**Background**

Operators of handling and machining cells want one heavy six-axis robot to serve several stations. They need a 6 m linear floor track that carries the robot along the cell as a seventh axis. They run and repair the cells themselves, so wear must be adjustable on site and worn places replaceable without scrapping the track.

**Goals**

- Carry 2,300 kg of robot, tooling and part at 1.45 m/s, accelerating at 1.5 m/s².
- Serve stations up to 3.9 m apart, with one full-length move every 10 s.
- Return to a position within ±0.1 mm.
- Survive the robot's emergency stop: 16 kN horizontally in any direction, 34 kN m of tilt at its base and 23 kN m about its first axis. Hold 16 kN along the track with power off.
- Stop the loaded carriage safely if drive and brake both fail at full speed.

**Constraints**

- Floor space 7 m × 1.2 m; robot base no more than 550 mm above the track's feet; at most 4 t, for the hall crane.
- The robot's base has eight fixing stations 45° apart, each with two M20 bolts, on a circle of about 730 mm. Two pins locate it.
- The robot's cabinet supplies 400 V and controls the axis. Its leads arrive at the middle of one long side. The robot's 25 mm motor cable, 10 mm data cable and 16 mm air hose must travel along; the motor cable may not bend tighter than 175 mm radius.
- Indoor hall with dust and falling chips, inside a fence whose doors stop the machine.
- 200 tracks a year. A middle-priced product: purchase cost counts, but downtime counts more.
- The maker is a heavy machine builder. Its press brake folds up to about 1.25 m, and it can't grind gear teeth.

The designer's answer:

## What the robot does to the track

The carriage with its drive will weigh about 360 kg, so 2,660 kg moves. The worst cases are:

- **Emergency stop, tilting.** 16 kN acts 205 mm above the guide line, so 34 + 3.3 = 37.3 kN m. The main rollers stand 630 mm apart across the track and 640 mm along it. A diagonal tilt is worst: 37.3 × 0.707 × (1/0.63 + 1/0.64) / 2 + 6.5 kN of weight = 48 kN on one roller.
- **Emergency stop, twisting.** 23 kN m over 864 mm, plus half of 16 kN, is 35 kN on one side roller. A diagonal stop makes it 46.4 kN, because the pinion pushes too.
- **Runaway.** The motor's rotor counts as about 750 kg at the rack. ½ × 3,410 × 1.45² = 3.6 kJ.

## Choosing guide, drive and layout

| Choice | Taken | Rejected, and why |
|---|---|---|
| Guide | Flat rails, stud rollers | Profile rails with ball carriages carry these loads, but need finer alignment over 6 m, and chips get into their ball tracks |
| Drive | Rack and pinion | A 63 mm ball screw with 40 mm lead must turn at 2,175 rpm; over 5 m it whirls at about 340 rpm |
| Motor | Lying, on a right-angle gearbox | Upright on a 150 mm reducer, the 260 mm motor reaches 780 mm; lying, it stays at 584 mm |
| Carriage | Iron casting | A weldment needs legs, lugs and ribs jigged, then the same machining; 200 a year pays for a pattern |
| Cable chain | Beside the bed | The channel's middle is taken by the buffers; the price is width |

## A bed sized for sag, not stress

Two 200 × 100 × 16 hollow sections stand on 16 feet. The longest gap between feet centres is 980 mm. A 48 kN roller there gives 48,000 × 980 / 4 / 378,000 = 31 MPa, where S235 yields at 235, and about 0.12 mm of sag. The section is far stronger than needed; stiffness sets it, and mass is the price.

The rollers run 75 mm outside the beams' centres and twist them. Solid cross members and 25 mm panels above and below close the bed into a box.

Welded and straightened, the bed is true to 2 mm either way. The rail seats, the rack's shoulder and the far rail's stop therefore carry 5 mm of stock, milled in one setting after stress relief. The rails hide part of the feet's bolt holes, so the feet bolt to floor plates anchored beforehand.

## Twelve rollers round two rails

Each rail is six 100 × 30 mm lengths of 1 m, held by M16 bolts every 100 mm. A worn metre can be changed alone, with a new one ground to match its neighbours. The bolts hold at least 26 mm of thread, through the seat into the beam's wall.

Four 100 mm rollers carry the weight. Four below the rails hold the carriage down, and four of 62 mm guide it sideways. The lower rollers and one side pair have 1 mm eccentrics, set from outside.

The main shank is 30 mm: 48 kN × 18 mm / 2,651 mm³ = 326 MPa. The 28 mm side shank sees 46.4 kN × 16 mm / 2,155 mm³ = 344 MPa. Static ratings are 95 and 58 kN.

The lugs that hold the side rollers are 50 mm thick and 58 mm wide. At 35 × 49 mm, 35 kN is estimated to bring 235 MPa, and about 320 MPa at one point of the blend. 46.4 kN makes that 312 and 424 MPa, and softer ductile irons yield at 250. Most of it is twist, which the larger section resists 2.2 times as well, though its middle lies 41 mm above the force instead of 32.5 mm: 312 / 2.2 × 41 / 32.5 = 179 MPa, and 243 MPa at the blend.

Sheet covers roof the roller tracks and pass through notches in the carriage. Felt wipers clean the rails at both ends.

## From motor to rack

| Quantity | Needed | Given |
|---|---|---|
| Force, accelerating | 3,410 × 1.5 + about 500 N friction = 5,600 N | 36 × 15 × 0.92 / 0.048 = 10,350 N peak |
| Effective force, one move per 10 s | about 2,300 N | 3,160 N rated |
| Motor speed | 288.5 rpm × 15 = 4,330 rpm | 4,500 rpm |
| Holding force | 16 kN | 52 × 15 / 0.048 = 16.3 kN at the brake's least grip |
| Gearbox in emergency | 65 × 15 / 0.92 = 1,060 Nm at the brake's full grip | 1,250 Nm |

Without pauses, full-length moves would need about 3,600 N effective, so the motor relies on the robot's working time.

The brake is ordered to grip with 52 to 65 Nm. One of 50 Nm would hold only 15.6 kN without the gearbox's friction. The full grip puts 1,060 / 48 = 22.1 kN on the rack.

The pinion has 24 teeth of module 4 and is 36 mm wide. At peak, 10,350 / (36 × 4) × 3 gives about 216 MPa at the tooth root. The brake's full grip makes that 460 MPa, which pinion and rack must be shown to bear before release. Straight teeth put no thrust on the gearbox shaft. But the pinion stands off the carriage's centre, so a share of its force reaches one side roller: 193/864 + tan 20° × 992/864 = 0.64. In a diagonal stop, with 11.3 kN each way and the brake at full grip, that roller sees 26.6 + 11.3 × 0.5 + 22.1 × 0.64 = 46.4 kN. A 52 mm roller is rated at 44 kN, so the side rollers are a size larger. A jack screw moves the gearbox's plate to set 0.08 mm of backlash; four M12 screws lock it. At the brake's full grip, friction carries 23.5 / 4 + 1,060 / (4 × 138) = 7.8 kN at each, of about 70 × 0.15 = 10.5 kN. A felt pinion greases the teeth.

## Running out of track

The controller uses 4,340 of 4,724 mm. Inductive switches trip 180 mm before the buffers. At full load and speed the brake alone needs 2.1 / (2 × 5.2) = 0.20 m, so the switches soften a hit rather than prevent it.

Two buffers at each end, 120 mm long, take 4.4 kJ in 84 mm at 108 kN. At 100 mm they would have only 5% of energy in hand. With the load's centre 0.75 m above the robot face, that puts up to about 72 kN on a main roller and 489 MPa in its shank. The far buffers stand on 90 mm spacers. Without them the side rollers would leave the rails at full stroke. The carriage's end wall reaches down behind their whole face; ending 17 mm higher, it would leave a tenth of each hanging free.

## Leads

A 190 × 80 mm chain with 200 mm bend radius lies in a trough beside the bed. It carries the motor, resolver, switch and earth leads as well as the robot's. Cabinet plugs go into a fixed angle near mid-length. A folded bracket on the carriage carries the moving end and the robot's sockets.

## Materials and processes

| Pieces | Material | Process and its demand |
|---|---|---|
| Beams, cross members, seats, shoulder, stop | S235 | Sawn, welded; locating faces milled afterwards |
| Feet, floor panels | S235 | Laser cut, welded |
| Rails | 42CrMo4 | Sawn, drilled, running edge hardened, ground in sets |
| Racks | C45 | Milled, hardened, back and sides ground |
| Pinion | 16MnCr5 | Turned, broached, hobbed, case hardened |
| Carriage, yokes | Ductile iron | Sand cast with 1.5° draft, then milled |
| Rail covers | S355, 3 mm | Laser cut, folded; each 1.5 m is split into 900 and 600 mm, for the brake |
| Trays, troughs | DC01 | Laser cut, folded; 1,210 mm at most |
| Chain driver, guards, drive plate | S235 | Laser cut; folded or milled |
| Locating pins | 42CrMo4 | Turned, hardened, ground |
| Wipers | Felt | Die cut |

Rollers, motor, gearbox, buffers, chain, lubricator, switches and zeroing gauge are bought.

## Building and repairing it

1. Weld, straighten, relieve, mill, drill and paint the bed.
2. Bolt down the rails with the plain covers' tabs. Set the racks with a gauge across each joint, dowel them and fit their covers.
3. Fit trays, troughs and sockets. Fit the main rollers from inside the carriage and the side ones from below, run it on from the open end and set the eccentrics.
4. Bolt on the yokes, then fit the drive. Set and lock the backlash before the motor goes on.
5. Fit chain driver, motor, chain and cables.

In service, rollers are greased through their studs from outside. Side rollers drop out downward once their nuts are off. The main rollers can't be drawn inward while the carriage stands on the bed: the beam blocks the lower ones, and covers, rail bolts and rack block the upper ones. Changing one means removing a yoke, unbolting the chain driver and running the supported carriage off the rail, the least convenient repair here. The robot must be craned off first, because past the rail's end nothing holds the carriage down.

## Check against the brief

| Target | Verdict |
|---|---|
| 2,300 kg, 1.45 m/s, 1.5 m/s² | Force and speed met by calculation, 5,600 of 10,350 N and 4,330 of 4,500 rpm; the motor's curve must still show about 19.5 Nm at that speed |
| 3.9 m between stations, move every 10 s | Met: 4.34 m; 2,300 of 3,160 N |
| ±0.1 mm | To be tested; tooth flanks stay as cut and hardened, and 0.08 mm of backlash leaves 0.12 of the 0.2 mm band for the gearbox's play, which its order must limit |
| Emergency stop | Main rollers' bearings met, 48 of 95 kN; their maker must confirm the shanks for 326 MPa, and for 344 at the side. Side rollers, at 46.4 of 58 kN, and carriage to be tested; the side-roller lug is estimated at 179 MPa, with about 243 MPa at one point of its blend, and softer ductile irons yield at 250, so the carriage's order must name a stronger grade, such as EN-GJS-500-7 |
| Hold 16 kN unpowered | To be tested; the brake holds 16.3 kN without gearbox friction, but the gearbox's bearings must be confirmed for 22.1 / cos 20° = 23.5 kN across the shaft, and pinion and rack for 460 MPa at the tooth root |
| Runaway stop | To be tested. By calculation the buffers take 4.4 kJ, and the runaway brings 3.6 kJ; whether the main shanks bear 489 MPa, and a yoke's four bolts 27 kN across each, has still to be worked out |
| 7 × 1.2 m | Met: 6.26 × 1.07 m |
| Base height 550 mm | Met: 455 mm |
| 4 t | Met: 3.46 t budgeted |
| Motor cable radius 175 mm | Met: 200 mm in the chain |
| Robot's base and leads | Met: eight stations with two M20 threads each, two pins, a socket for each lead |
| Wear set and renewed on site | Met, but the main rollers need the robot craned off and the carriage run off |
| Dust and chips | To be tested among chips: covers roof rails and rack, and felt wipes the rails, but the rack's teeth are open toward the channel |
| Middle price, little downtime | Not shown: castings, welding and bought parts have to be costed, and a main roller's change timed and put to the buyer |

The pinion has no guard of its own and relies on the cell's fence. Whoever repairs the cell may move the carriage from inside it, so this need is missed: a sheet guard on the drive shelf must keep fingers out of the mesh, from below, from the nose and over the rack's cover. Its shape has still to be worked out, because the yoke's bolts pass 16 mm under the shelf and the drive must lift out past it.

The model doesn't have this guard yet; the track isn't released until it's in.

design.py (build123d, millimetres) builds the pieces and their assembly, and ends with product, the parts list, where each made piece names the folder of its shop programs. Its other words: bodies: what moves as one, the first standing still; joins: how the copies of a body hold; joints: a tree, each at 0 in the pose drawn; stops: copies that meet at the end of a range; loops: pins that close a linkage; couples: gears, screws, belts and cables; cables: drawn only; order: each copy with the way it comes from, and how far; show: about six seconds of the product at work; stands: false if it is held, hung or bolted down; mounted: what a wall, door or bench holds; in_place: wound, tied or threaded where it sits; carries: the load of its use; yearly: how many are made in a year; spec: the ratings, loads, sizes and flows of such a product; drives: what moves each axis; tools: tool points with their payload; unit: two parts of one bought reducer or screw. Part 1 of 3:

FILE: design.py
"""Floor track for a heavy robot: a welded bed with two flat rails and a rack, and a cast carriage on twelve rollers."""

import math
from collections import namedtuple
from functools import cache

from build123d import *


# x runs along the bed from the drive's end, y across it with the rack at -y, z up from the floor.

# Castings
DRAFT, STOCK, EDGE_R = 1.5, 3, 4

# Milled, sawn and laser-cut edges that a hand meets are broken
EDGE_BREAK = 0.5

# Bed
BED_L = 6000
FOOT_L, FOOT_W, FOOT_T = 250, 185, 15
FOOT_X = (145, 895, 1770, 2555, 3340, 4125, 5105, 5855)
FOOT_HOLE_Y, ANCHOR_X, ANCHOR_D = 145, 95, 22  # from the foot's inner edge and middle; M20 bolts hold each foot on a floor plate, which is anchored on site
BEAM_W, BEAM_H, BEAM_WALL, BEAM_R = 100, 200, 16, 16  # hot-finished hollow section, EN 10210
CHANNEL_Y = 190  # half the clear width between the beams
BEAM_OUT = CHANNEL_Y + BEAM_W
DECK_Z = FOOT_T + BEAM_H  # top of beams, cross members and floor panels
CROSS_W, CROSS_R = 80, 5
CROSS_X = (100, 940, 2450, BED_L - 2450, BED_L - 940, BED_L - 100)
PANEL_T, PANEL_CLIP = 25, 20  # a second row of panels low between the beams closes the bed to a box against the robot's twist
PANEL_L = [b - a - CROSS_W for a, b in zip(CROSS_X, CROSS_X[1:])]
STRIP_W = 50
SEAT_IN, SEAT_W, SEAT_T = 200, 80, 20
BED_STOCK = 5  # milled off the faces that carry and locate rails and rack, on the welded bed
STOP_W, STOP_T = 20 - BED_STOCK, 6  # the far rail is laid against this strip, the near one against the rack's shoulder
SEAT_Z = DECK_Z + SEAT_T

# Rails
RAIL_L, RAIL_IN, RAIL_W, RAIL_T = 1000, 230, 100, 30
RAIL_OUT, RAIL_EDGE = RAIL_IN + RAIL_W, 0.5
RAIL_Z = SEAT_Z + RAIL_T
BOLT_Y, BOLT_PITCH, BOLT_CLEAR = 260, 100, 17.5
BOLT_X = range(BOLT_PITCH // 2, BED_L, BOLT_PITCH)
THICK_WASHER = (40, 6)  # DIN 7349 for M16
RAIL_BOLT_L, YOKE_BOLT_L = 65, 110

# Rack and pinion: module 4, 20 degrees, straight teeth
MODULE, PRESSURE, BACKLASH = 4, 20, 0.08
TOOTH_PITCH, DEDENDUM, ROOT_R = math.pi * MODULE, 1.25 * MODULE, 0.2 * MODULE
RACK_TEETH, RACK_H, RACK_GAP = 159, 40, 0.8
RACK_L = RACK_TEETH * TOOTH_PITCH
RACK_X = [BED_L / 2 + k * RACK_L for k in (-1, 0, 1)]
SHOULDER_W, SHOULDER_H = 30 - BED_STOCK, 23 - BED_STOCK
SHOULDER_Z = SEAT_Z + BED_STOCK + SHOULDER_H
RACK_Z = SHOULDER_Z + RACK_H
PINION_TEETH, PINION_W, PINION_L, HUB_D = 24, 36, 60, 64
PINION_R = MODULE * PINION_TEETH / 2
PINION_Z = SHOULDER_Z + (RACK_H - PINION_W) / 2
DRIVE_X, DRIVE_Y = -560, 145  # the drive's bore in the shelf, from the carriage's centre; the spare one has its own x
PITCH_Y = DRIVE_Y + PINION_R
RACK_W = RAIL_IN - PITCH_Y + MODULE  # the rack's back lies against the rail's inner edge
RACK_SCREW_Y = (SEAT_IN + RAIL_IN) / 2
RACK_SCREW_X, RACK_DOWEL_X, DOWEL_D = range(-900, 901, 200), (-800, 800), 8.015  # dowels 8 m6
SHAFT_D, SPLINE_TEETH, SPLINE_MINOR, SPLINE_W, SPLINE_ANGLE, SPLINE_R = 40, 18, 36, 4.1, 30, 0.5  # DIN 5480 40 x 2 x 30 x 18, on the gearbox's shaft
SPLINE_PLAY = 0.1  # the mean play of the fit 9H/8f, taken off the shaft's teeth
END_WASHER_D, END_WASHER_T = 52, 12
FELT_TEETH, FELT_W, FELT_ANGLE, FELT_AXLE = 22, 30, 4, 12  # a felt pinion behind the driving one carries grease to its teeth
FELT_R, FELT_Z = MODULE * FELT_TEETH / 2, PINION_Z + (PINION_W - FELT_W) / 2
FELT_X, FELT_Y, _ = Vector(DRIVE_X, -DRIVE_Y) + Vector(PINION_R + FELT_R, 0).rotate(Axis.Z, FELT_ANGLE)

# Rail covers
COVER_T, COVER_R, SEAM = 3, 3, 1
COVER_Y, COVER_Z, COVER_TOP_W = 283, 395, 59  # inner face of the upright, top, width of the top
FLANGE_Y = 185  # inner edge of the flange over the rack
COVER_SLEEVE_D, COVER_SLEEVE_L = 22, 7  # the flange stands on sleeves, clear of the rack's screws
FLANGE_Z = RACK_Z + COVER_SLEEVE_L
TAB_W, TAB_REACH = 50, 48
# Length and fixing places of each size. Each 1500 mm length is a long and a short one, for the brake
COVERS = {"short": (600, (150, 450)), "medium": (700, (150, 450)), "long": (900, (150, 450, 750))}
COVER_RUN = ("long", "short") * 3 + ("medium",)
END_COVER_L, END_TABS, END_SCREWS, ARM_GAP_L = 400, (250, 350), (50, 350), 185
COVER_HOLE_D = 13

# End yokes and buffers; x from the end of the rails
YOKE_TIP, YOKE_BACK, YOKE_FRONT, YOKE_FACE = 175, -130, -80, -85
ARM_IN, ARM_OUT, ARM_T, ARM_TIP_R, BEND_R = 233, 280, 40, 8, 120
YOKE_BOW_Z, YOKE_TOP, YOKE_CROWN_Y, YOKE_RAMP_Y = 55, 92, 68, 140  # heights above the rail
YOKE_WALL, YOKE_RIB, YOKE_FLOOR_Z, YOKE_CROWN_R = 10, 16, 60, 25
YOKE_FACE_Y, ARM_STEP_X = 100, 22
BUFFER_D, BUFFER_L, BUFFER_Y, BUFFER_Z, BUFFER_RIBS, BUFFER_EDGE = 80, 120, 52, 43, 13, 6
BUFFER_STUD, BUFFER_STUD_L = 12, 20
# At full load and speed the carriage brings 3.6 kJ, the motor's rotor included; a pair of buffers takes 4.4 kJ.
BUFFER_STROKE, BUFFER_FORCE = 84, 54000
SPACER_L = 90  # under the far buffers, so that rollers and wipers stay on the rails through the whole stroke

# Carriage; x and y from the centre of the robot face, z from the floor
CARRIAGE_X = 2460
TOP_Z, WING_Z, PARTING_Z, SKIN_Z, RIM_Z = 455, 450, 444, 415, 377
HALF, FRONT_X, FRONT_Y, REAR_X, REAR_Y = 395, -440, 262, 444, 135
RING_Y_X = 185  # where the robot face meets the flank
WINDOW, WINDOW_SIDE, WINDOW_Y, WINDOW_R, RIM = 262, 116, 235, 6, 27
END_WALL, BELLY_Y, BELLY_Z = 34, 172, 268  # the belly reaches down behind the buffers' whole face at both ends
NOTCH_Y, NOTCH_Z = (FRONT_Y, 348), (380, 420)
LEG_IN, LEG_OUT, LEG_END_Z, LEG_X, LEG_TIP_X, LEG_TIP_Y = 336, 378, 122, (255, 380), (268, 370), 374
BAND_Z, KNEE_Z = 412, 335  # the flank is upright down to the first and slopes in to the second
PAD_X, PAD_Y, PAD_Z, PAD_R = 246, 370, (270, 384), 9
PAD_HOLE_Z, PAD_SCREW_X, PAD_SMALL_X = 350, (174, 221), (-75, -45, 35, 65, 150)
LUG_X, LUG_Y, LUG_Z = 468, 394, (265, 315)
HEEL_X, HEEL_R = 388, 12  # each leg swells toward its lug and blends into both of the lug's faces
NOSE_X, SHELF_Y, SHELF_Z, SHELF_T, SHELF_SEAT_X = -675, 268, 355, 18, -460
NOSE_WALL, RIB_Y, RIB_T, CHEEK_L = 25, 48, 20, 42
DRIVE_BORE, SPARE_X, SPARE_DEPTH = 138, -572, 10
SHELF_HOLE_X, SHELF_HOLE_Y, SHELF_THREAD = (-633, -488), (20, 255), 12
WING_HOLE = (310, 320, WING_Z)
# Robot face: eight stations, each a 25 H7 pin hole between two M20 holes, as (radius of the pin, radius and offset of the bolts)
STATION, DIAGONAL_STATION, PIN_D, PIN_DEPTH = (366, 364, 84), (355, 353, 47), 25, 28
ROUND_PIN, SWORD_PIN, PIN_TIP, SWORD_W, SWORD_FOOT, PIN_FILLET = (20, 68), (24, 42), 12, 18, 4, 1
BOLT_IN = 22  # the robot's bolts stand this deep until it is set down

# Rollers
AXLE_X, ROLLER_D, ROLLER_W, ECCENTRIC = 320, 100, 30, 1
STUD_D, STUD_THREAD = 30, 24
UPPER_Z, LOWER_Z = RAIL_Z + ROLLER_D / 2, SEAT_Z - ROLLER_D / 2
COLLAR_Y, NUT_Y, SPOT_D = RAIL_OUT + 3, 372, 62
SIDE_X, SIDE_D, SIDE_W, SIDE_STUD_D, SIDE_THREAD, SIDE_COLLAR = 432, 62, 28, 28, 24, 2
SIDE_Y = RAIL_OUT + SIDE_D / 2
GUARD_T, GUARD_X, GUARD_Z, WIPER_T, WIPER_Y = 3, 398, 218, 6, 300
GUARD_Y = LUG_Y + 2  # the guard's side stands clear of the lug's cast skin
GUARD_SCREW_Y, GUARD_SCREW_Z = (346, 370), 282
SLEEVE_D, SLEEVE_L, WIPER_BITE = 10, 5, 0.4  # the guard squeezes the felt down to its sleeves, and the felt presses on the rail

# Drive, mounted on the shelf
PLATE_L, PLATE_T, PLATE_SLOT, PLATE_SLOT_W, PILOT_D = 190, 15, 6, 13.5, 110
PLATE_SCREW_L, PLATE_WASHER = 40, (13, 30, 6)  # DIN 7349 for M12, which bridges the slot
PLATE_Z = SHELF_Z + PLATE_T
GEAR_RATIO, GEAR_FLANGE, GEAR_FLANGE_T, GEAR_HOLE, GEAR_BODY = 15, 150, 14, 62, 130
INPUT_Z, INPUT_Y = 108, 115  # the motor's axis and face, from the gearbox's foot and axis
MOTOR_FLANGE, MOTOR_FLANGE_T, MOTOR_PCD, MOTOR_PILOT, MOTOR_SHAFT = 155, 13, 165, 130, (32, 58)  # IEC 165 flange
MOTOR_BODY, MOTOR_L, MOTOR_CAP = 144, 235, 25
MOTOR_KEY = (10, 19, 45)  # DIN 6885: width, height above the axis, length
MOTOR_SOCKET_X, MOTOR_SOCKET_Y, MOTOR_SOCKET_Z = (-18, 18), 92, -180
MOTOR_Y, MOTOR_Z = INPUT_Y - DRIVE_Y, PLATE_Z + INPUT_Z
JACK_BLOCK, JACK_X = (40, 30, 16), -472

# Zeroing gauge
GAUGE_X, GAUGE_W, GAUGE_T, GAUGE_TOP, GAUGE_END, GAUGE_Z = -sum(PAD_SCREW_X) / 2, 85, 10, 375, 58, 85
ZERO_X, ZERO_BLOCK, ZERO_SCREW_X, ZERO_NOTCH, GAUGE_GAP = 880, (88, 32, 26), 30, 3, 3

# Trays in the channel, and the flat bars that hold them down
TRAY_L, TRAY_W, TRAY_H, TRAY_T, TRAY_X, TRAY_Y, TRAY_HOLE = 1210, 300, 12, 2, 185, 30, 30
BAR_L, BAR_W, BAR_T, BAR_SCREW_Y, BOSS_D = 330, 50, 6, 55, 20
TRAY_SCREW_X = (-510, 300)
BAR_Z = DECK_Z + TRAY_H + BAR_T

# Energy chain. The buffers stand in the channel's middle, so it runs beside the far beam, in a trough
LINKS, LINK_PITCH, CHAIN_W, CHAIN_H, CHAIN_R, CHAIN_Y = 31, 105, 190, 80, 200, 545
LINK_WALL, LINK_ROOM, LINK_BAR, LINK_PIN, LINK_PLAY, DIVIDER_Y = 10, 58, (30, 6), 30, 0.2, (6, 48)
BRACKET_L, BRACKET_T, BRACKET_SCREW_X, BRACKET_SCREW_Y = 100, 8, 75, 55
TROUGHS, TROUGH_X, TROUGH_L, TROUGH_W, TROUGH_H, TROUGH_T = 3, 2950, 900, CHAIN_W + 20, 60, 3
TROUGH_SCREW_X = BRACKET_L - BRACKET_SCREW_X  # from each end; the fixed bracket shares the first pair
BEARER_W, BEARER_END = 100, 660
CHAIN_Z = FOOT_T + TROUGH_T + CHAIN_H / 2
FIXED_PIN_X, MOVING_PIN_X = TROUGH_X + BRACKET_L, 20

# Chain driver, on the far flank's pad, and the angle that takes the cabinet's plugs
DRIVER_X, DRIVER_T, DRIVER_KNEE_Z, DRIVER_WEB_Z, DRIVER_END_Z, DRIVER_LEG_W, DRIVER_R = 235, 6, 374, 235, 70, 75, 10
TABLE_Z, TABLE_X, TABLE_Y = CHAIN_Z + 2 * CHAIN_R - CHAIN_H / 2, MOVING_PIN_X - 20, (CHAIN_Y - TROUGH_W / 2, CHAIN_Y + 100)
LIP_Y, LIP_H = CHAIN_Y - 30, 70
CABLE_Z = TABLE_Z + CHAIN_H / 2
CABLE_HOLE, EARTH_X, LUG_T, TOOTHED_T = (-165, 452, 18), -170, 1.5, 0.7
CLIP_X, CLIP_Z, CLIP_REACH = 80, (255, 190), 12
ANGLE, ANGLE_T, ANGLE_X, ANGLE_L, ANGLE_EARTH_X = 100, 8, 2735, 200, 60
# Each lead: its diameter and its lane in the chain; its socket's place on the angle (y from the chain's middle), thread and face.
Lead = namedtuple("Lead", "d lane y z thread face")
LEADS = {"minus": Lead(5, -70, -78, 96, 16, 12), "plus": Lead(5, -63, -44, 96, 16, 12), "resolver": Lead(8, -53, -76, CHAIN_Z, 16, 17), "power": Lead(13, -39, -36, CHAIN_Z, 20, 23),
         "data": Lead(10, -8, -14, 96, 16, 17), "robot": Lead(25, 28, 28, CHAIN_Z, 32, 40), "air": Lead(16, 64, 74, CHAIN_Z, 22, 20)}
ROBOT_LEADS = ("data", "robot", "air")  # these end in sockets on the driver, next to the robot's base
EARTH_D, EARTH_LANE = 8, -24

# The carriage runs from buffer to buffer; the controller keeps to the middle 4340 mm.
LEAN = math.tan(math.radians(DRAFT))
BUFFER_TIP, BUFFER_TOP = YOKE_FACE + BUFFER_L, RAIL_Z + BUFFER_Z + BUFFER_D / 2 - BUFFER_EDGE
TRAVEL = (BUFFER_TIP - NOSE_X - LEAN * (SHELF_Z - BUFFER_TOP) - CARRIAGE_X, BED_L - BUFFER_TIP - SPACER_L - REAR_X + LEAN * (PARTING_Z - BUFFER_TOP) - CARRIAGE_X)
SPEED = 1450  # mm a second, reached at 1.5 m a second squared

# Overtravel: a cam on the far beam trips its switch TRIP before the buffers and holds it tripped to the end of their stroke
TRIP, CAM_W, CAM_T = 180, 40, 20
CAM_L = TRIP + BUFFER_STROKE + 50
SWITCH_D, SWITCH_L, SWITCH_GAP, SWITCH_Z, SWITCH_NUT = 18, 80, 4, 90, (24, 4)  # the thread sets the gap
SWITCH_X, SWITCH_Y = DRIVER_X - DRIVER_LEG_W / 2, BEAM_OUT + CAM_T + SWITCH_GAP
CAM_X = [round(CARRIAGE_X + end + s * (SWITCH_X - TRIP + CAM_L / 2)) for s, end in zip((-1, 1), TRAVEL)]

# Standard fasteners
COARSE = {4: 0.7, 5: 0.8, 6: 1, 8: 1.25, 10: 1.5, 12: 1.75, 16: 2, 20: 2.5}
HEXAGON = {8: (13, 5.3), 10: (16, 6.4), 12: (18, 7.5), 16: (24, 10), 20: (30, 12.5)}  # ISO 4017: flats, head
NUT = {8: (13, 6.8), 24: (36, 21.5)}  # ISO 4032: flats, height
CAP = {5: (8.5, 4), 6: (10, 5), 8: (13, 6), 10: (16, 8), 12: (18, 10)}  # ISO 4762: head, key
WASHER = {12: (13, 19.5, 2), 24: (25.3, 48.5, 3.4)}  # wedge-locking pairs: bore, outside, height
SUNK = 2.24  # ISO 10642: head over shank

UP, DOWN = (0, 0, 1), (0, 0, -1)
SIDES = (-1, 1)
CORNERS = [(sx, sy) for sx in SIDES for sy in SIDES]
ON_BASE = (Align.CENTER, Align.CENTER, Align.MIN)

# A drilled, tapped or reamed hole: its mouth, way, size and useful depth.
Bore = namedtuple("Bore", "at along d depth kind through sink pitch", defaults=("drill", True, 0, 0))


def core_hole(h):
    """Diameter and depth of the drill that comes before a tap or reamer."""
    if h.kind == "tap":
        pitch = h.pitch or COARSE[h.d]
        return round(h.d - pitch + 0.01, 1), h.depth + 3 * pitch
    return (h.d - (0.5 if h.d > 13 else 0.2), h.depth) if h.kind == "ream" else (h.d, h.depth)


def drilled(holes):
    """What the holes take away; blind ones end in the drill's point."""
    cutters = []
    for h in holes:
        core, deep = core_hole(h)
        mouth = [(h.sink / 2, 0), (h.d / 2, (h.sink - h.d) / 2)] if h.sink else [(h.d / 2, 0)]
        end = [] if h.through or core == h.d else [(core / 2, z) for z in sorted({h.depth, deep})]
        rim = [(0, 0), *mouth, (h.d / 2, h.depth), *end, (0, h.depth if h.through else deep + 0.3 * core)]
        cutters.append(Plane(h.at, z_dir=h.along).location * Solid.revolve(Face(Wire.make_polygon([(r, 0, z) for r, z in rim])), 360, Axis.Z))
    return cutters


def outline(plane, points):
    """A closed sketch through points (u, v), or (u, v, radius) for a rounded corner."""
    anticlockwise = sum(a[0] * b[1] - b[0] * a[1] for a, b in zip(points, points[1:] + points[:1])) > 0
    with BuildSketch(plane) as sketch:
        with BuildLine():
            Polyline([p[:2] for p in points[::1 if anticlockwise else -1]], close=True)
        make_face()
        for u, v, *radius in points:
            if radius:
                fillet(sketch.vertices().sort_by_distance((u, v, 0))[0], radius[0])
    return sketch.sketch


def both_sides(points):
    """Half an outline at +v, completed by its mirror image."""
    return [*points, *((u, -v, *r) for u, v, *r in reversed(points))]


def box(u0, u1, v0, v1, *radius):
    return [(u0, v0, *radius), (u1, v0, *radius), (u1, v1, *radius), (u0, v1, *radius)]


def steps(*sections):
    """Half the section of a turned shape, from (diameter, from, to)."""
    rim = [p for d, a, b in sections for p in ((d / 2, a), (d / 2, b))]
    return outline(Plane.XZ, [(0, rim[0][1]), *rim, (0, rim[-1][1])])


def drafted(points, z0, z1, angle=DRAFT, radius=0):
    """A block that stands on or hangs from the outline at z0 and narrows toward z1, where its edges have that radius."""
    block = Solid.extrude_taper(outline(Plane.XY, points).face(), (0, 0, abs(z1 - z0)), angle)
    if radius:
        block = block.fillet(radius, block.faces().sort_by(Axis.Z)[-1].edges())
    return Pos(0, 0, z0) * (block if z1 > z0 else block.mirror(Plane.XY))


def border(faces):
    """The edges round a patch of faces."""
    edges = [edge for face in faces for edge in face.edges()]
    return [edge for edge in edges if sum(edge.is_same(other) for other in edges) == 1]


def cut_faces(sheet, thickness):
    """The faces round a folded sheet's outline: each ends in edges one thickness long."""
    return sheet.faces().filter_by(lambda face: any(math.isclose(edge.length, thickness, abs_tol=1e-4) for edge in face.edges().filter_by(GeomType.LINE)))


def hexagon(plane, flats):
    with BuildSketch(plane) as sketch:
        RegularPolygon(flats / 2, 6, major_radius=False)
    return sketch.sketch


# ---------------------------------------------------------------- the welded bed

FOOT_HOLES = [Bore((0, FOOT_HOLE_Y, FOOT_T), DOWN, 20, FOOT_T, "tap", sink=21)]
BEAM_HOLES = [Bore((ZERO_X + s * ZERO_SCREW_X - BED_L / 2, -BEAM_W / 2, GAUGE_Z - FOOT_T - BEAM_H / 2), (0, 1, 0), 8, BEAM_WALL, "tap") for s in SIDES]
# Each rail bolt's thread is cut in one pass through the seat and the beam's top wall, and the bolt holds in both
BEAM_HOLES += [Bore((x - BED_L / 2, CHANNEL_Y + BEAM_W / 2 - BOLT_Y, BEAM_H / 2), DOWN, 16, BEAM_WALL, "tap") for x in BOLT_X]
SEAT_HOLES = [Bore((x - BED_L / 2, BOLT_Y - SEAT_IN, SEAT_T), DOWN, 16, SEAT_T, "tap") for x in BOLT_X]
SHOULDER_HOLES = [Bore((at + x - BED_L / 2, RAIL_IN - RACK_SCREW_Y, SHOULDER_H), DOWN, 10, SHOULDER_H, "tap") for at in RACK_X for x in RACK_SCREW_X]
SHOULDER_HOLES += [Bore((at + x - BED_L / 2, RAIL_IN - RACK_SCREW_Y, SHOULDER_H), DOWN, 8, SHOULDER_H, "ream") for at in RACK_X for x in RACK_DOWEL_X]
BOSS_HOLES = [Bore((0, 0, TRAY_H - TRAY_T), DOWN, 6, TRAY_H - TRAY_T, "tap")]
BEARER_HOLES = [Bore((sx * TROUGH_SCREW_X, CHAIN_Y + sy * BRACKET_SCREW_Y, FOOT_T), DOWN, 6, FOOT_T, "tap") for sx, sy in CORNERS]
ANGLE_HOLES = [Bore((0, lead.y, lead.z - FOOT_T), (1, 0, 0), lead.thread, ANGLE_T, "tap", pitch=1.5) for lead in LEADS.values()]
ANGLE_HOLES += [Bore((ANGLE_EARTH_X, EARTH_LANE, ANGLE_T), DOWN, 6, ANGLE_T, "tap")]


def make_foot():
    with BuildPart() as foot:
        extrude(outline(Plane.XY, box(-FOOT_L / 2, FOOT_L / 2, 0, FOOT_W, 3)), FOOT_T)
        with Locations(*[(s * ANCHOR_X, FOOT_HOLE_Y) for s in SIDES]):
            Hole(ANCHOR_D / 2)
        add(drilled(FOOT_HOLES), mode=Mode.SUBTRACT)  # for the levelling screw
    return foot.part


def make_side_beam():
    with BuildPart() as beam:
        with BuildSketch(Plane.YZ):
            RectangleRounded(BEAM_W, BEAM_H, BEAM_R)
            Rectangle(BEAM_W - 2 * BEAM_WALL, BEAM_H - 2 * BEAM_WALL, mode=Mode.SUBTRACT)
        extrude(amount=BED_L / 2, both=True)
        chamfer(border(beam.faces().filter_by(Axis.X)), EDGE_BREAK)
        add(drilled(BEAM_HOLES), mode=Mode.SUBTRACT)  # for the zero block and the rail bolts
    return beam.part


def make_cross_member():
    with BuildPart() as member:
        with BuildSketch(Plane.XZ):
            RectangleRounded(CROSS_W, BEAM_H, CROSS_R)  # solid bar
        extrude(amount=CHANNEL_Y, both=True)
    return member.part


def make_end_strip():
    with BuildPart() as strip:
        Box(STRIP_W, 2 * CHANNEL_Y, PANEL_T, align=ON_BASE)
    return strip.part


def floor_panel(length):
    with BuildPart() as panel:
        with BuildSketch() as plate:
            Rectangle(length, 2 * CHANNEL_Y)
            chamfer(plate.vertices(), PANEL_CLIP)
        extrude(amount=PANEL_T)
        chamfer(panel.edges().group_by(Axis.Z)[-1].filter_by(Axis.X, reverse=True), EDGE_BREAK)  # the long sides lie in weld seams
    return panel.part


def make_short_panel():
    return floor_panel(PANEL_L[0])


def make_long_panel():
    return floor_panel(PANEL_L[1])


def make_middle_panel():
    return floor_panel(PANEL_L[2])


def make_rail_seat():
    """Milled only when the bed is welded, straightened to 2 mm either way and stress relieved: both seats, the stop and the shoulder in one setting."""
    with BuildPart() as seat:
        Box(BED_L, SEAT_W, SEAT_T + BED_STOCK, align=(Align.CENTER, Align.MIN, Align.MIN))
        chamfer(border(seat.faces().filter_by(Axis.X)), EDGE_BREAK)
        extrude(outline(Plane.XY.offset(SEAT_T), box(-BED_L / 2, BED_L / 2, RAIL_IN - SEAT_IN, SEAT_W)), BED_STOCK, mode=Mode.SUBTRACT)
        add(drilled(SEAT_HOLES), mode=Mode.SUBTRACT)
    return seat.part


def make_rack_shoulder():
    """Carries the rack; the near rail lies against its face at y = 0. It is welded along its other side."""
    with BuildPart() as shoulder:
        Box(BED_L, SHOULDER_W, SHOULDER_H, align=(Align.CENTER, Align.MIN, Align.MIN))
        add(drilled(SHOULDER_HOLES), mode=Mode.SUBTRACT)
    return shoulder.part


def make_rail_stop():
    """The far rail lies against its edge at y = 0. It is welded along its other edge."""
    with BuildPart() as stop:
        Box(BED_L, STOP_W, STOP_T, align=(Align.CENTER, Align.MIN, Align.MIN))
    return stop.part


def make_switch_cam():
    with BuildPart() as cam:
        Box(CAM_L, CAM_T, CAM_W, align=(Align.CENTER, Align.MIN, Align.CENTER))
    return cam.part


def make_trough_bearer():
    with BuildPart() as bearer:
        extrude(outline(Plane.XY, box(-BEARER_W / 2, BEARER_W / 2, CHANNEL_Y, BEARER_END)), FOOT_T)
        chamfer(bearer.faces().sort_by(Axis.Y)[-1].edges(), EDGE_BREAK)
        add(drilled(BEARER_HOLES), mode=Mode.SUBTRACT)
    return bearer.part


def make_tray_boss():
    with BuildPart() as boss:
        Cylinder(BOSS_D / 2, TRAY_H - TRAY_T, align=ON_BASE)
        add(drilled(BOSS_HOLES), mode=Mode.SUBTRACT)
    return boss.part


def make_socket_angle():
    with BuildPart() as angle:
        section = outline(Plane.XZ, [(0, 0), (ANGLE, 0), (ANGLE, ANGLE_T), (ANGLE_T, ANGLE_T), (ANGLE_T, ANGLE), (0, ANGLE)])
        extrude(section, ANGLE_L / 2, both=True)
        add(drilled(ANGLE_HOLES), mode=Mode.SUBTRACT)
    return angle.part


# ---------------------------------------------------------------- rails, rack, covers and tray

RAIL_HOLES = [Bore((x - RAIL_L / 2, BOLT_Y - RAIL_IN, RAIL_T), DOWN, BOLT_CLEAR, RAIL_T) for x in BOLT_X if x < RAIL_L]
RACK_HOLE_Y = PITCH_Y - RACK_SCREW_Y
RACK_HOLES = [Bore((x, RACK_HOLE_Y, RACK_H), DOWN, 11, RACK_H) for x in RACK_SCREW_X]  # flat heads on clearance holes leave 0.5 either way for setting
RACK_HOLES += [Bore((x, RACK_HOLE_Y, RACK_H), DOWN, 8, RACK_H, "ream") for x in RACK_DOWEL_X]
RACK_HOLES += [Bore((x, RACK_HOLE_Y, RACK_H), DOWN, 8, 16, "tap", False) for x in range(-950, 951, BOLT_PITCH)]
BAR_HOLES = [Bore((0, s * BAR_SCREW_Y, BAR_T), DOWN, 6.6, BAR_T, sink=SUNK * 6) for s in SIDES]
TRAY_SCREW_HOLES = [Bore((x, s * BAR_SCREW_Y, TRAY_H), DOWN, 6.6, TRAY_T) for x in TRAY_SCREW_X for s in SIDES]
TRAY_END_HOLES = [Bore((sx * (TRAY_L / 2 - TRAY_HOLE / 2), sy * (TRAY_W / 2 - TRAY_HOLE), TRAY_H), DOWN, 6.6, TRAY_T) for sx, sy in CORNERS]


def make_rail():
    """Ground in sets of one width and thickness. The broken edges don't chip at the joints, and clear the corner at the stop or shoulder."""
    with BuildPart() as rail:
        Box(RAIL_L, RAIL_W, RAIL_T, align=(Align.CENTER, Align.MIN, Align.MIN))
        chamfer(rail.edges(), RAIL_EDGE)
        add(drilled(RAIL_HOLES), mode=Mode.SUBTRACT)
    return rail.part


def make_rack():
    """The pitch line is the x axis. Each end stops just short of mid-gap, so a gauge can set the pitch across a joint."""
    slope = math.tan(math.radians(PRESSURE))
    gap = [(s * (TOOTH_PITCH / 4 + y * slope), y, *radius) for s, y, *radius in ((-1, MODULE), (-1, -DEDENDUM, ROOT_R), (1, -DEDENDUM, ROOT_R), (1, MODULE))]
    gap = outline(Plane.XY, gap)
    with BuildPart() as rack:
        with BuildSketch():
            with Locations((0, MODULE - RACK_W / 2)):
                Rectangle(RACK_L - RACK_GAP, RACK_W)
            with GridLocations(TOOTH_PITCH, 0, RACK_TEETH + 1, 1):
                add(gap, mode=Mode.SUBTRACT)
        extrude(amount=RACK_H)
        add(drilled(RACK_HOLES), mode=Mode.SUBTRACT)
    return rack.part


# A cover is a Z section: a foot that reaches in, an upright at y = 0 and a top that reaches out over the roller track.
# gaps: (from, to, depth) cut out of the foot, next to the upright; holes: (x, y, diameter).
Cover = namedtuple("Cover", "length height reach gaps holes")
GAP_H = COVER_R + COVER_T + 1


def plain_cover(length, tabs):
    edges = [0, *(x + s * TAB_W / 2 for x in sorted(tabs) for s in SIDES), length]
    gaps = [(a, b, TAB_REACH) for a, b in zip(edges[::2], edges[1::2])]
    return Cover(length, COVER_Z - RAIL_Z, TAB_REACH, gaps, [(x, BOLT_Y - COVER_Y, BOLT_CLEAR) for x in tabs])


def rack_cover(length, screws, arm=None):
    gaps = [(*arm, COVER_Y - ARM_IN + 1)] if arm else []
    return Cover(length, COVER_Z - FLANGE_Z, COVER_Y - FLANGE_Y, gaps, [(x, RACK_SCREW_Y - COVER_Y, COVER_HOLE_D) for x in screws])


COVER_SIZES = {
    **{f"plain_cover_{k}": plain_cover(*size) for k, size in COVERS.items()},
    **{f"rack_cover_{k}": rack_cover(length, [length - x for x in fixings]) for k, (length, fixings) in COVERS.items()},
    "plain_cover_left": plain_cover(END_COVER_L, END_TABS),
    "plain_cover_right": plain_cover(END_COVER_L, [END_COVER_L - x for x in END_TABS]),
    "rack_cover_left": rack_cover(END_COVER_L, [END_COVER_L - x for x in END_SCREWS], (END_COVER_L - ARM_GAP_L, END_COVER_L)),
    "rack_cover_right": rack_cover(END_COVER_L, END_SCREWS, (0, ARM_GAP_L)),
}


def cover(name):
    c, t, inner, outer = COVER_SIZES[name], COVER_T, COVER_R, COVER_R + COVER_T
    section = [(-c.reach, 0), (t, 0, outer), (t, c.height - t, inner), (COVER_TOP_W, c.height - t), (COVER_TOP_W, c.height), (0, c.height, outer), (0, t, inner), (-c.reach, t)]
    with BuildPart() as sheet:
        extrude(outline(Plane.YZ.offset(SEAM / 2), section), c.length - SEAM)
        for a, b, depth in c.gaps:
            extrude(outline(Plane.XY, box(a, b, -depth, t)), GAP_H, mode=Mode.SUBTRACT)
        cut = cut_faces(sheet, t)
        ends = cut.filter_by(Axis.X).group_by(Axis.X)
        open_edges = (ends[0] + ends[-1] + cut.filter_by(Axis.Y)).edges()
        chamfer([edge for edge in border(cut) if edge in open_edges], EDGE_BREAK)
        add(drilled([Bore((x, y, t), DOWN, d, t) for x, y, d in c.holes]), mode=Mode.SUBTRACT)
    return sheet.part


def make_plain_cover_short():
    return cover("plain_cover_short")


def make_plain_cover_medium():
    return cover("plain_cover_medium")


def make_plain_cover_long():
    return cover("plain_cover_long")


def make_plain_cover_left():
    return cover("plain_cover_left")


def make_plain_cover_right():
    return cover("plain_cover_right")


def make_rack_cover_short():
    return cover("rack_cover_short")


def make_rack_cover_medium():
    return cover("rack_cover_medium")


def make_rack_cover_long():
    return cover("rack_cover_long")


def make_rack_cover_left():
    return cover("rack_cover_left")


def make_rack_cover_right():
    return cover("rack_cover_right")


def make_tray():
    """Two of these lie in the channel; they are as long as the brake allows"""
    y, t = TRAY_W / 2, TRAY_T
    section = [(-y, 0), (t - y, 0), (t - y, TRAY_H - t, t), (y - t, TRAY_H - t, t), (y - t, 0), (y, 0), (y, TRAY_H, 2 * t), (-y, TRAY_H, 2 * t)]
    with BuildPart() as tray:
        extrude(outline(Plane.YZ, section), (TRAY_L - SEAM) / 2, both=True)
        chamfer(border(tray.faces().filter_by(Axis.X)), EDGE_BREAK)
        add(drilled(TRAY_SCREW_HOLES + TRAY_END_HOLES), mode=Mode.SUBTRACT)
    return tray.part


def make_tray_bar():
    with BuildPart() as bar:
        Box(BAR_W, BAR_L, BAR_T, align=ON_BASE)
        add(drilled(BAR_HOLES), mode=Mode.SUBTRACT)
    return bar.part


TROUGH_HOLES = [Bore((sx * (TROUGH_L / 2 - TROUGH_SCREW_X), sy * BRACKET_SCREW_Y, TROUGH_T), DOWN, 6.6, TROUGH_T) for sx, sy in CORNERS]


def make_trough():
    """Carries the chain's lower run and guides it on both sides"""
    y, t = TROUGH_W / 2, TROUGH_T
    section = [(-y, TROUGH_H), (-y, 0, 2 * t), (y, 0, 2 * t), (y, TROUGH_H), (y - t, TROUGH_H), (y - t, t, t), (t - y, t, t), (t - y, TROUGH_H)]
    with BuildPart() as trough:
        extrude(outline(Plane.YZ, section), (TROUGH_L - SEAM) / 2, both=True)
        chamfer(border(cut_faces(trough, t)), EDGE_BREAK)
        add(drilled(TROUGH_HOLES), mode=Mode.SUBTRACT)
    return trough.part


ZERO_COUNTERBORE = (15, 9)


def make_zero_block():
    """z points away from the beam. The gauge's plunger drops into the notch at the axis's zero."""
    with BuildPart() as block:
        Box(*ZERO_BLOCK, align=ON_BASE)
        top = ZERO_BLOCK[2]
        extrude(outline(Plane.XZ, [(-ZERO_NOTCH, top), (0, top - ZERO_NOTCH), (ZERO_NOTCH, top)]), ZERO_BLOCK[1], both=True, mode=Mode.SUBTRACT)
        with Locations(*[(s * ZERO_SCREW_X, 0, top) for s in SIDES]):
            CounterBoreHole(4.5, ZERO_COUNTERBORE[0] / 2, ZERO_COUNTERBORE[1])
    return block.part


# ---------------------------------------------------------------- end yoke

YOKE_BOLT_HOLES = [Bore((x, s * BOLT_Y, ARM_T), DOWN, BOLT_CLEAR, ARM_T) for x in BOLT_X[:2] for s in SIDES]
YOKE_BUFFER_HOLES = [Bore((YOKE_FACE, s * BUFFER_Y, BUFFER_Z), (-1, 0, 0), BUFFER_STUD, BUFFER_STUD_L + 4, "tap", False, BUFFER_STUD + 1) for s in SIDES]
ARM_PAD_X = -5


def yoke_casting():
    """The yoke as it leaves the sand, with stock on the arms and the buffer face; z = 0 is the rail's top."""
    plan = both_sides([(YOKE_BACK, ARM_OUT, BEND_R), (YOKE_TIP, ARM_OUT, ARM_TIP_R), (YOKE_TIP, ARM_IN, ARM_TIP_R), (YOKE_FRONT, ARM_IN, BEND_R - YOKE_FRONT + YOKE_BACK + 5)])
    far, sky = ARM_OUT + 10, YOKE_TOP + 10
    with BuildPart() as yoke:
        add(drafted(plan, -STOCK, sky))
        crown = [(-far, sky), (-far, YOKE_BOW_Z), (-YOKE_RAMP_Y, YOKE_BOW_Z, 40), (-YOKE_CROWN_Y, YOKE_TOP, YOKE_CROWN_R)]
        extrude(outline(Plane.YZ, crown + [(-y, *rest) for y, *rest in reversed(crown)]), far, both=True, mode=Mode.SUBTRACT)
        arms = [(-60, YOKE_BOW_Z), (-45, YOKE_BOW_Z, 50), (ARM_STEP_X - 10, ARM_T + STOCK, 60), (far, ARM_T + STOCK), (far, sky), (-60, sky)]
        extrude(outline(Plane.XZ, arms), far, both=True, mode=Mode.SUBTRACT)
        fillet(border(yoke.faces().filter_by(lambda face: face.normal_at().Z > 0.5)), EDGE_R)
        # Three pockets, parted by a rib behind each buffer
        x0, x1 = YOKE_BACK + YOKE_WALL + 2, YOKE_FACE - YOKE_WALL
        inner, outer = BUFFER_Y - YOKE_RIB / 2, BUFFER_Y + YOKE_RIB / 2
        for y0, y1, floor in ((-inner, inner, YOKE_FLOOR_Z), (outer, YOKE_RAMP_Y + 15, YOKE_BOW_Z + 1), (-YOKE_RAMP_Y - 15, -outer, YOKE_BOW_Z + 1)):
            add(drafted(box(x0, x1, y0, y1, 6), YOKE_TOP, floor, 2 * DRAFT, 3), mode=Mode.SUBTRACT)
    return yoke.part


def make_yoke():
    with BuildPart() as yoke:
        add(yoke_casting())
        extrude(outline(Plane.XY, box(ARM_PAD_X, YOKE_TIP + 1, -ARM_OUT - 1, ARM_OUT + 1)), -2 * STOCK, mode=Mode.SUBTRACT)
        extrude(outline(Plane.XY.offset(ARM_T), box(ARM_STEP_X, YOKE_TIP + 1, -ARM_OUT - 1, ARM_OUT + 1)), 2 * STOCK, mode=Mode.SUBTRACT)
        extrude(outline(Plane.XY, box(YOKE_FACE, 0, -YOKE_FACE_Y, YOKE_FACE_Y)), YOKE_TOP, both=True, mode=Mode.SUBTRACT)
        # Broken edges: round both milled faces of each arm and across their steps; under and over the buffer face and up the step on each side of it
        chamfer([yoke.edges().sort_by_distance((x, s * BOLT_Y, z))[0] for s in SIDES for x, z in ((ARM_PAD_X, -STOCK), (ARM_STEP_X, ARM_T + STOCK))], EDGE_BREAK)
        pads = yoke.faces().filter_by(Axis.Z).filter_by_position(Axis.X, ARM_STEP_X, YOKE_TIP)
        arms = pads.edges().filter_by_position(Axis.X, ARM_STEP_X + 1, YOKE_TIP)
        rim = yoke.faces().filter_by(Axis.X).sort_by_distance((YOKE_FACE, 0, BUFFER_Z))[0].edges()
        under, over = rim.sort_by(Axis.Z)[0], rim.filter_by_position(Axis.Z, YOKE_BOW_Z, YOKE_TOP)
        beside = [yoke.edges().sort_by_distance((YOKE_FRONT, s * YOKE_FACE_Y, BUFFER_Z))[0] for s in SIDES]
        chamfer([*arms, under, *over, *beside], EDGE_BREAK)
        add(drilled(YOKE_BOLT_HOLES + YOKE_BUFFER_HOLES), mode=Mode.SUBTRACT)
    return yoke.part


SPACER_HOLES = [Bore((0, 0, z), way, BUFFER_STUD, BUFFER_STUD_L + 4, "tap", False, BUFFER_STUD + 1) for z, way in ((0, UP), (SPACER_L, DOWN))]
SPACER_HOLES += [Bore((BUFFER_D / 2, 0, SPACER_L / 2), (-1, 0, 0), 10, BUFFER_D)]  # for a tommy bar


def make_buffer_spacer():
    with BuildPart() as spacer:
        Cylinder(BUFFER_D / 2, SPACER_L, align=ON_BASE)
        add(drilled(SPACER_HOLES), mode=Mode.SUBTRACT)
    return spacer.part


# ---------------------------------------------------------------- carriage


def station(k, offset=0):
    """Pin hole of station k (45 degrees each), or with an offset of 1 or -1 a bolt hole beside it."""
    pin, bolts, apart = DIAGONAL_STATION if k % 2 else STATION
    place = Vector(bolts if offset else pin, offset * apart, TOP_Z).rotate(Axis.Z, 45 * k)
    return tuple(round(v, 2) for v in place)


SHELF_UNDER = SHELF_Z - SHELF_T
SHELF_SCREWS = [(x, s * y, SHELF_Z) for s in SIDES for x in SHELF_HOLE_X for y in SHELF_HOLE_Y]
AXLE_BORES = [Bore((sx * AXLE_X, sy * NUT_Y, z), (0, -sy, 0), STUD_D, NUT_Y - COLLAR_Y, sink=STUD_D + 1) for sx, sy in CORNERS for z in (UPPER_Z, LOWER_Z)]  # 30 H7
CARRIAGE_HOLES = [
    *[Bore(station(k), DOWN, PIN_D, PIN_DEPTH, "ream", False, PIN_D + 2) for k in range(8)],
    *[Bore(station(k, s), DOWN, 20, 30 if k % 4 == 2 else TOP_Z - SKIN_Z, "tap", k % 4 != 2, 21) for k in range(8) for s in SIDES],
    *[Bore(at, DOWN, SHELF_THREAD, SHELF_T, "tap", sink=SHELF_THREAD + 1) for at in SHELF_SCREWS],
    Bore((FELT_X, FELT_Y, SHELF_Z), DOWN, FELT_AXLE, SHELF_T, "tap"),
    Bore(WING_HOLE, DOWN, 6, 12, "tap", False, 7),
    *[Bore((sx * x, sy * PAD_Y, PAD_HOLE_Z), (0, -sy, 0), 10, PAD_Y - LEG_IN, "tap", sink=11) for sx, sy in CORNERS for x in PAD_SCREW_X],
    *[Bore((x, s * PAD_Y, PAD_HOLE_Z), (0, -s, 0), 6, 12, "tap", False, 7) for s in SIDES for x in PAD_SMALL_X],
    *[Bore((sx * SIDE_X, sy * SIDE_Y, LUG_Z[0]), UP, SIDE_STUD_D, LUG_Z[1] - LUG_Z[0], "ream", sink=SIDE_STUD_D + 1) for sx, sy in CORNERS],
    *[Bore((sx * LUG_X, sy * y, GUARD_SCREW_Z), (-sx, 0, 0), 6, 16, "tap", False) for sx, sy in CORNERS for y in GUARD_SCREW_Y],
]
DECK_PLAN = both_sides([(REAR_X, REAR_Y), (HALF, HALF, 12), (-HALF, HALF, 12), (FRONT_X, FRONT_Y)])
ROBOT_FACE = both_sides([(REAR_X, REAR_Y - 2 * EDGE_R), (RING_Y_X, HALF), (-RING_Y_X, HALF), (FRONT_Y - HALF - RING_Y_X, FRONT_Y - EDGE_R), (FRONT_X, FRONT_Y - EDGE_R)])


def octagon(half_width, grown=0):
    """The window's outline, cut short across the bed."""
    (x, y), slant, r = (WINDOW + grown, half_width + grown), grown * (math.sqrt(2) - 1), WINDOW_R + grown
    corners = [(x, WINDOW_SIDE + slant, r), (WINDOW + WINDOW_SIDE - half_width + slant, y, r)]
    return both_sides(corners + [(-u, *rest) for u, *rest in reversed(corners)])

def carriage_casting(stock=0):
    """The carriage as it leaves the sand. stock stands on the faces that are milled all over."""
    wide, long = HALF + 10, REAR_X + 10
    diagonal = WINDOW + WINDOW_SIDE
    flank = [(wide, BAND_Z), (HALF, BAND_Z), (LEG_OUT, KNEE_Z), (LEG_TIP_Y, LEG_END_Z - 1), (wide, LEG_END_Z - 1)]
    side = [(HALF + 25, RIM_Z), (LEG_X[1], KNEE_Z), (LEG_X[1], LUG_Z[0]), (LEG_TIP_X[1], LEG_END_Z, 14), (LEG_TIP_X[0], LEG_END_Z, 14), (LEG_X[0], PAD_Z[0], 8)]
    heel = [(LEG_TIP_X[1], GUARD_Z - 30), (HEEL_X, GUARD_Z, 20), (HEEL_X, LUG_Z[0], HEEL_R), (SIDE_X, LUG_Z[0]), (SIDE_X, LUG_Z[1]), (HEEL_X, LUG_Z[1], HEEL_R), (HEEL_X, RIM_Z), (LEG_TIP_X[1], RIM_Z)]
    with BuildPart() as casting:
        # Deck, side walls with their legs, and end walls, trimmed to the drafted plan and the sloping flanks
        extrude(outline(Plane.XY.offset(RIM_Z), box(-long, long, -wide, wide)), PARTING_Z - RIM_Z)
        for s in SIDES:
            extrude(outline(Plane.XZ.offset(-s * LEG_IN), side + [(-x, *rest) for x, *rest in reversed(side)]), wide - LEG_IN, dir=(0, s, 0))
        add(drafted(box(REAR_X - END_WALL, long, -BELLY_Y, BELLY_Y), RIM_Z, BELLY_Z))
        add(drafted(box(-long, FRONT_X + END_WALL, EDGE_R - FRONT_Y, FRONT_Y - EDGE_R), RIM_Z, SHELF_UNDER))
        add(drafted(DECK_PLAN, PARTING_Z, LEG_END_Z - 1), mode=Mode.INTERSECT)
        add(drafted(DECK_PLAN, PARTING_Z, WING_Z, radius=EDGE_R))
        for sx, sy in CORNERS:  # the heels that carry the lugs
            extrude(outline(Plane.XZ.offset(-sy * LEG_IN), [(sx * x, *rest) for x, *rest in heel]), HALF - LEG_IN, dir=(0, sy, 0))
        for s in SIDES:
            extrude(outline(Plane.YZ, [(s * y, z) for y, z in flank]), long, both=True, mode=Mode.SUBTRACT)
            # The notch that the rail cover passes through, and the recess between the legs
            notch = [(NOTCH_Y[0] - 1, RIM_Z - 1), (NOTCH_Y[0], NOTCH_Z[1], 6), (NOTCH_Y[1], NOTCH_Z[1], 8), (NOTCH_Y[1], NOTCH_Z[0], 8), (LEG_IN, NOTCH_Z[0]), (LEG_IN, RIM_Z - 1)]
            extrude(outline(Plane.YZ, [(s * y, *rest) for y, *rest in notch]), long, both=True, mode=Mode.SUBTRACT)
            recess = [(wide, BAND_Z + 8), (PAD_Y + STOCK + 1, PAD_Z[1] + 4, 10), (PAD_Y + STOCK - 1, PAD_Z[0] - 1), (wide, PAD_Z[0] - 1)]
            extrude(outline(Plane.YZ, [(s * y, *rest) for y, *rest in recess]), PAD_X + 2, both=True, mode=Mode.SUBTRACT)
            # A pocket under each end of the deck
            x, y, corner = REAR_X - END_WALL - 5, WINDOW_Y, diagonal + RIM * math.sqrt(2)
            pocket = both_sides([(x, y, 12), (corner - y, y, 10), (WINDOW + RIM, corner - WINDOW - RIM, 12)])
            add(drafted([(s * u, *rest) for u, *rest in pocket], RIM_Z, SKIN_Z, 2 * DRAFT, 6), mode=Mode.SUBTRACT)
        # Robot face and window
        add(drafted(ROBOT_FACE, PARTING_Z, TOP_Z + stock))
        add(drafted(octagon(WINDOW, LEAN * (TOP_Z + STOCK - PARTING_Z)), TOP_Z + STOCK, WING_Z), mode=Mode.SUBTRACT)
        add(drafted(octagon(WINDOW_Y, LEAN * (WING_Z - PARTING_Z)), WING_Z, PARTING_Z), mode=Mode.SUBTRACT)
        add(drafted(octagon(WINDOW_Y, LEAN * (PARTING_Z - RIM_Z)), RIM_Z, PARTING_Z), mode=Mode.SUBTRACT)
        # Drive shelf: a plate on a box whose nose meets the buffers
        add(drafted(box(NOSE_X, FRONT_X + 10, -SHELF_Y, SHELF_Y, 4), SHELF_Z, SHELF_UNDER))
        add(drafted(box(NOSE_X, FRONT_X + END_WALL - 2, -BELLY_Y - 3, BELLY_Y + 3, 10), SHELF_Z, BELLY_Z))
        x0, x1 = NOSE_X + NOSE_WALL, FRONT_X
        bays = [box(x0, x1, RIB_T / 2 - RIB_Y, RIB_Y - RIB_T / 2, 10), box(x0, x1, RIB_Y + RIB_T / 2, BELLY_Y - RIB_T, 10)]
        bays.append([(x0, -RIB_Y - RIB_T / 2, 10), (x1, -RIB_Y - RIB_T / 2, 10), (x1, -SHELF_Y), (NOSE_X + CHEEK_L, -SHELF_Y), (NOSE_X + CHEEK_L, RIB_T - BELLY_Y), (x0, RIB_T - BELLY_Y, 8)])
        for bay in bays:  # the last is open to the rack, for the pinion
            add(drafted(bay, BELLY_Z, SHELF_UNDER, radius=EDGE_R), mode=Mode.SUBTRACT)
        felt_room = box(x1 - 20, x1 + END_WALL + 20, -BELLY_Y - 20, FELT_Y + FELT_R + 14)
        add(drafted(felt_room, BELLY_Z, FELT_Z + FELT_W + 10, radius=EDGE_R), mode=Mode.SUBTRACT)
        extrude(outline(Plane.XZ, [(FRONT_X - 16, SHELF_Z), (FRONT_X + 8, SHELF_Z), (FRONT_X + 8, SHELF_Z + 26)]), FRONT_Y - 2 * EDGE_R, both=True)
        if stock:
            extrude(outline(Plane.XY.offset(SHELF_Z), box(NOSE_X, SHELF_SEAT_X, -SHELF_Y, SHELF_Y, 4)), stock, dir=UP)
        with Locations((DRIVE_X, -DRIVE_Y, SHELF_UNDER - 1)):
            Cylinder(DRIVE_BORE / 2 - stock, SHELF_T + stock + 1, align=ON_BASE, mode=Mode.SUBTRACT)
        with Locations((SPARE_X, DRIVE_Y, SHELF_Z - SPARE_DEPTH)):
            Cylinder(DRIVE_BORE / 2, SPARE_DEPTH + stock, align=ON_BASE, mode=Mode.SUBTRACT)
        # Lugs for the side rollers, faced on both sides, and seats for the main rollers' collars
        for sx, sy in CORNERS:
            lug = [(LEG_X[1] - 8, LEG_IN), (LUG_X, LEG_IN, 2), (LUG_X, LUG_Y, 4), (LEG_X[1] + 12, LUG_Y, 20), (LEG_X[1] - 8, LEG_OUT - 4)]
            extrude(outline(Plane.XY.offset(LUG_Z[0]), [(sx * x, sy * y, *r) for x, y, *r in lug]), LUG_Z[1] - LUG_Z[0], dir=UP)
            if stock:
                with Locations((sx * SIDE_X, sy * SIDE_Y, sum(LUG_Z) / 2)):
                    Cylinder(SIDE_Y - LEG_IN - 0.5, LUG_Z[1] - LUG_Z[0] + 2 * stock)
            with BuildSketch(Plane.XZ.offset(-sy * LEG_IN)):
                with Locations((sx * AXLE_X, UPPER_Z), (sx * AXLE_X, LOWER_Z)):
                    Circle(SPOT_D / 2)
            extrude(amount=LEG_IN - COLLAR_Y + stock, dir=(0, -sy, 0))
    return casting.part


def make_carriage():
    with BuildPart() as carriage:
        add(carriage_casting())
        for s in SIDES:
            flank = Plane.XZ.offset(-s * PAD_Y)
            extrude(outline(flank, box(-PAD_X, PAD_X, PAD_Z[0] - 2 * PAD_R, PAD_Z[1], PAD_R)), HALF - PAD_Y, dir=(0, s, 0), mode=Mode.SUBTRACT)
            with BuildSketch(Plane.XZ.offset(-s * NUT_Y)):
                with Locations(*[(sx * AXLE_X, z) for sx in SIDES for z in (UPPER_Z, LOWER_Z)]):
                    Circle(SPOT_D / 2)
            extrude(amount=HALF - NUT_Y, dir=(0, s, 0), mode=Mode.SUBTRACT)
        # Broken edges: round the robot face and its window, round the shelf and its two bores, and under each pad
        robot_face, shelf = (carriage.edges().filter_by_position(Axis.Z, z - 0.01, z + 0.01) for z in (TOP_Z, SHELF_Z))
        pads = carriage.edges().filter_by(Axis.X).filter_by(lambda edge: math.dist((abs(edge.center().Y), edge.center().Z), (PAD_Y, PAD_Z[0])) < 0.01)
        chamfer(robot_face + shelf.filter_by_position(Axis.X, NOSE_X - 1, SHELF_SEAT_X) + pads, EDGE_BREAK)
        add(drilled(AXLE_BORES + CARRIAGE_HOLES), mode=Mode.SUBTRACT)
    return carriage.part


def pin_profile(d, height):
    """A locating pin: 0.04 tight (s6) in its 25 H7 hole below z = 0, with a tapered tip for the robot's base."""
    seat, deep = PIN_D / 2 + 0.02, PIN_DEPTH - 1
    return [(0, -deep), (seat - 1, -deep), (seat, 2 - deep), (seat, 0), (d / 2, 0), (d / 2, height - PIN_TIP), (d / 2 - 4, height), (0, height)]


def make_round_pin():
    with BuildPart() as pin:
        revolve(outline(Plane.XZ, pin_profile(*ROUND_PIN)), Axis.Z)
        fillet(pin.edges().filter_by(GeomType.CIRCLE).filter_by_position(Axis.Z, -0.1, 0.1).sort_by(SortBy.RADIUS)[0], PIN_FILLET)
    return pin.part


def make_sword_pin():
    with BuildPart() as pin:
        revolve(outline(Plane.XZ, pin_profile(*SWORD_PIN)), Axis.Z)
        for s in SIDES:  # relieved toward the round pin
            extrude(outline(Plane.XZ, box(s * SWORD_W / 2, s * PIN_D, SWORD_FOOT, 2 * SWORD_PIN[1], PIN_FILLET)), PIN_D, both=True, mode=Mode.SUBTRACT)
    return pin.part


# Wiper and roller guard: y and z as on the carriage, x = 0 at the face that they lie on.
GUARD_HOLES = [(y, GUARD_SCREW_Z) for y in GUARD_SCREW_Y]


def rail_slot(gap):
    return box(WIPER_Y - 1, RAIL_OUT + gap, SEAT_Z - gap, RAIL_Z + gap)


def make_wiper():
    with BuildPart() as wiper:
        extrude(outline(Plane.YZ, box(WIPER_Y, LUG_Y - GUARD_T, GUARD_Z, LUG_Z[1])), WIPER_T)
        extrude(outline(Plane.YZ, rail_slot(-WIPER_BITE)), WIPER_T, mode=Mode.SUBTRACT)
        add(drilled([Bore((0, y, z), (1, 0, 0), SLEEVE_D, WIPER_T) for y, z in GUARD_HOLES]), mode=Mode.SUBTRACT)
    return wiper.part


def make_right_guard():
    """Covers a side roller and backs its wiper."""
    t, back = GUARD_T, GUARD_X - LUG_X - SLEEVE_L
    plan = [(0, WIPER_Y), (t, WIPER_Y), (t, GUARD_Y + t, 2 * t), (back, GUARD_Y + t), (back, GUARD_Y), (0, GUARD_Y, t)]
    with BuildPart() as guard:
        extrude(outline(Plane.XY.offset(GUARD_Z), plan), LUG_Z[1] - GUARD_Z, dir=UP)
        extrude(outline(Plane.YZ, rail_slot(3)), t, mode=Mode.SUBTRACT)
        add(drilled([Bore((0, y, z), (1, 0, 0), 6.6, t) for y, z in GUARD_HOLES]), mode=Mode.SUBTRACT)
    return guard.part


def make_left_guard():
    with BuildPart() as guard:
        add(mirror(make_right_guard(), Plane.XZ, mode=Mode.PRIVATE))
    return guard.part


GAUGE_HOLES = [Bore((0, GAUGE_Z - PAD_HOLE_Z, GAUGE_T), DOWN, 12, GAUGE_T, "tap", pitch=1)]


def gauge_plate_blank():
    half, top, end = GAUGE_W / 2, GAUGE_TOP - PAD_HOLE_Z, GAUGE_END - PAD_HOLE_Z
    with BuildPart() as plate:
        extrude(outline(Plane.XY, [(-half, top, 2), (-half, end, 2), (half - 20, end), (half, end + 20), (half, top, 2)]), GAUGE_T, dir=UP)
        with Locations(*[(-x - GAUGE_X, 0) for x in PAD_SCREW_X]):
            Hole(5.5)
    return plate.part


def make_gauge_plate():
    """Hangs from the flank's pad and carries the zeroing gauge past the zero block."""
    with BuildPart() as plate:
        add(gauge_plate_blank())
        chamfer([edge for face in plate.faces().filter_by(Axis.Z) for edge in face.outer_wire().edges()], EDGE_BREAK)
        add(drilled(GAUGE_HOLES), mode=Mode.SUBTRACT)
    return plate.part


# ---------------------------------------------------------------- drive

PLATE_HOLES = [Bore((sx * GEAR_HOLE, sy * GEAR_HOLE, PLATE_T), DOWN, 10, PLATE_T, "tap") for sx, sy in CORNERS]
PLATE_SLOTS = [(x - DRIVE_X, DRIVE_Y - y) for x in SHELF_HOLE_X for y in SHELF_HOLE_Y]
JACK_SCREW_X = JACK_X - SHELF_HOLE_X[1]
JACK_HOLES = [Bore((0, 0, JACK_BLOCK[2]), DOWN, PLATE_SLOT_W, JACK_BLOCK[2]), Bore((JACK_SCREW_X, JACK_BLOCK[1] / 2, JACK_BLOCK[2] / 2), (0, -1, 0), 8, JACK_BLOCK[1], "tap")]


def drive_plate_blank(stock=0):
    with BuildPart() as plate:
        extrude(outline(Plane.XY, box(-PLATE_L / 2, PLATE_L / 2, DRIVE_Y - SHELF_Y - 6, DRIVE_Y, 6)), PLATE_T, dir=UP)
        Hole(PILOT_D / 2 - stock)
        with Locations((FELT_X - DRIVE_X, FELT_Y + DRIVE_Y)):
            Hole(13)  # a notch for the lubricator's stem
    return plate.part


def make_drive_plate():
    """Slides on the shelf in its slots, to set the backlash. The bore is the gearbox's 110 H7 pilot."""
    with BuildPart() as plate:
        add(drive_plate_blank())
        chamfer(plate.edges().filter_by(GeomType.CIRCLE).sort_by(SortBy.RADIUS)[-2:].sort_by(Axis.Z)[-1], 1)
        with BuildSketch():
            with Locations(*PLATE_SLOTS):
                SlotCenterToCenter(PLATE_SLOT, PLATE_SLOT_W, rotation=90)
        extrude(amount=PLATE_T, mode=Mode.SUBTRACT)
        add(drilled(PLATE_HOLES), mode=Mode.SUBTRACT)
    return plate.part
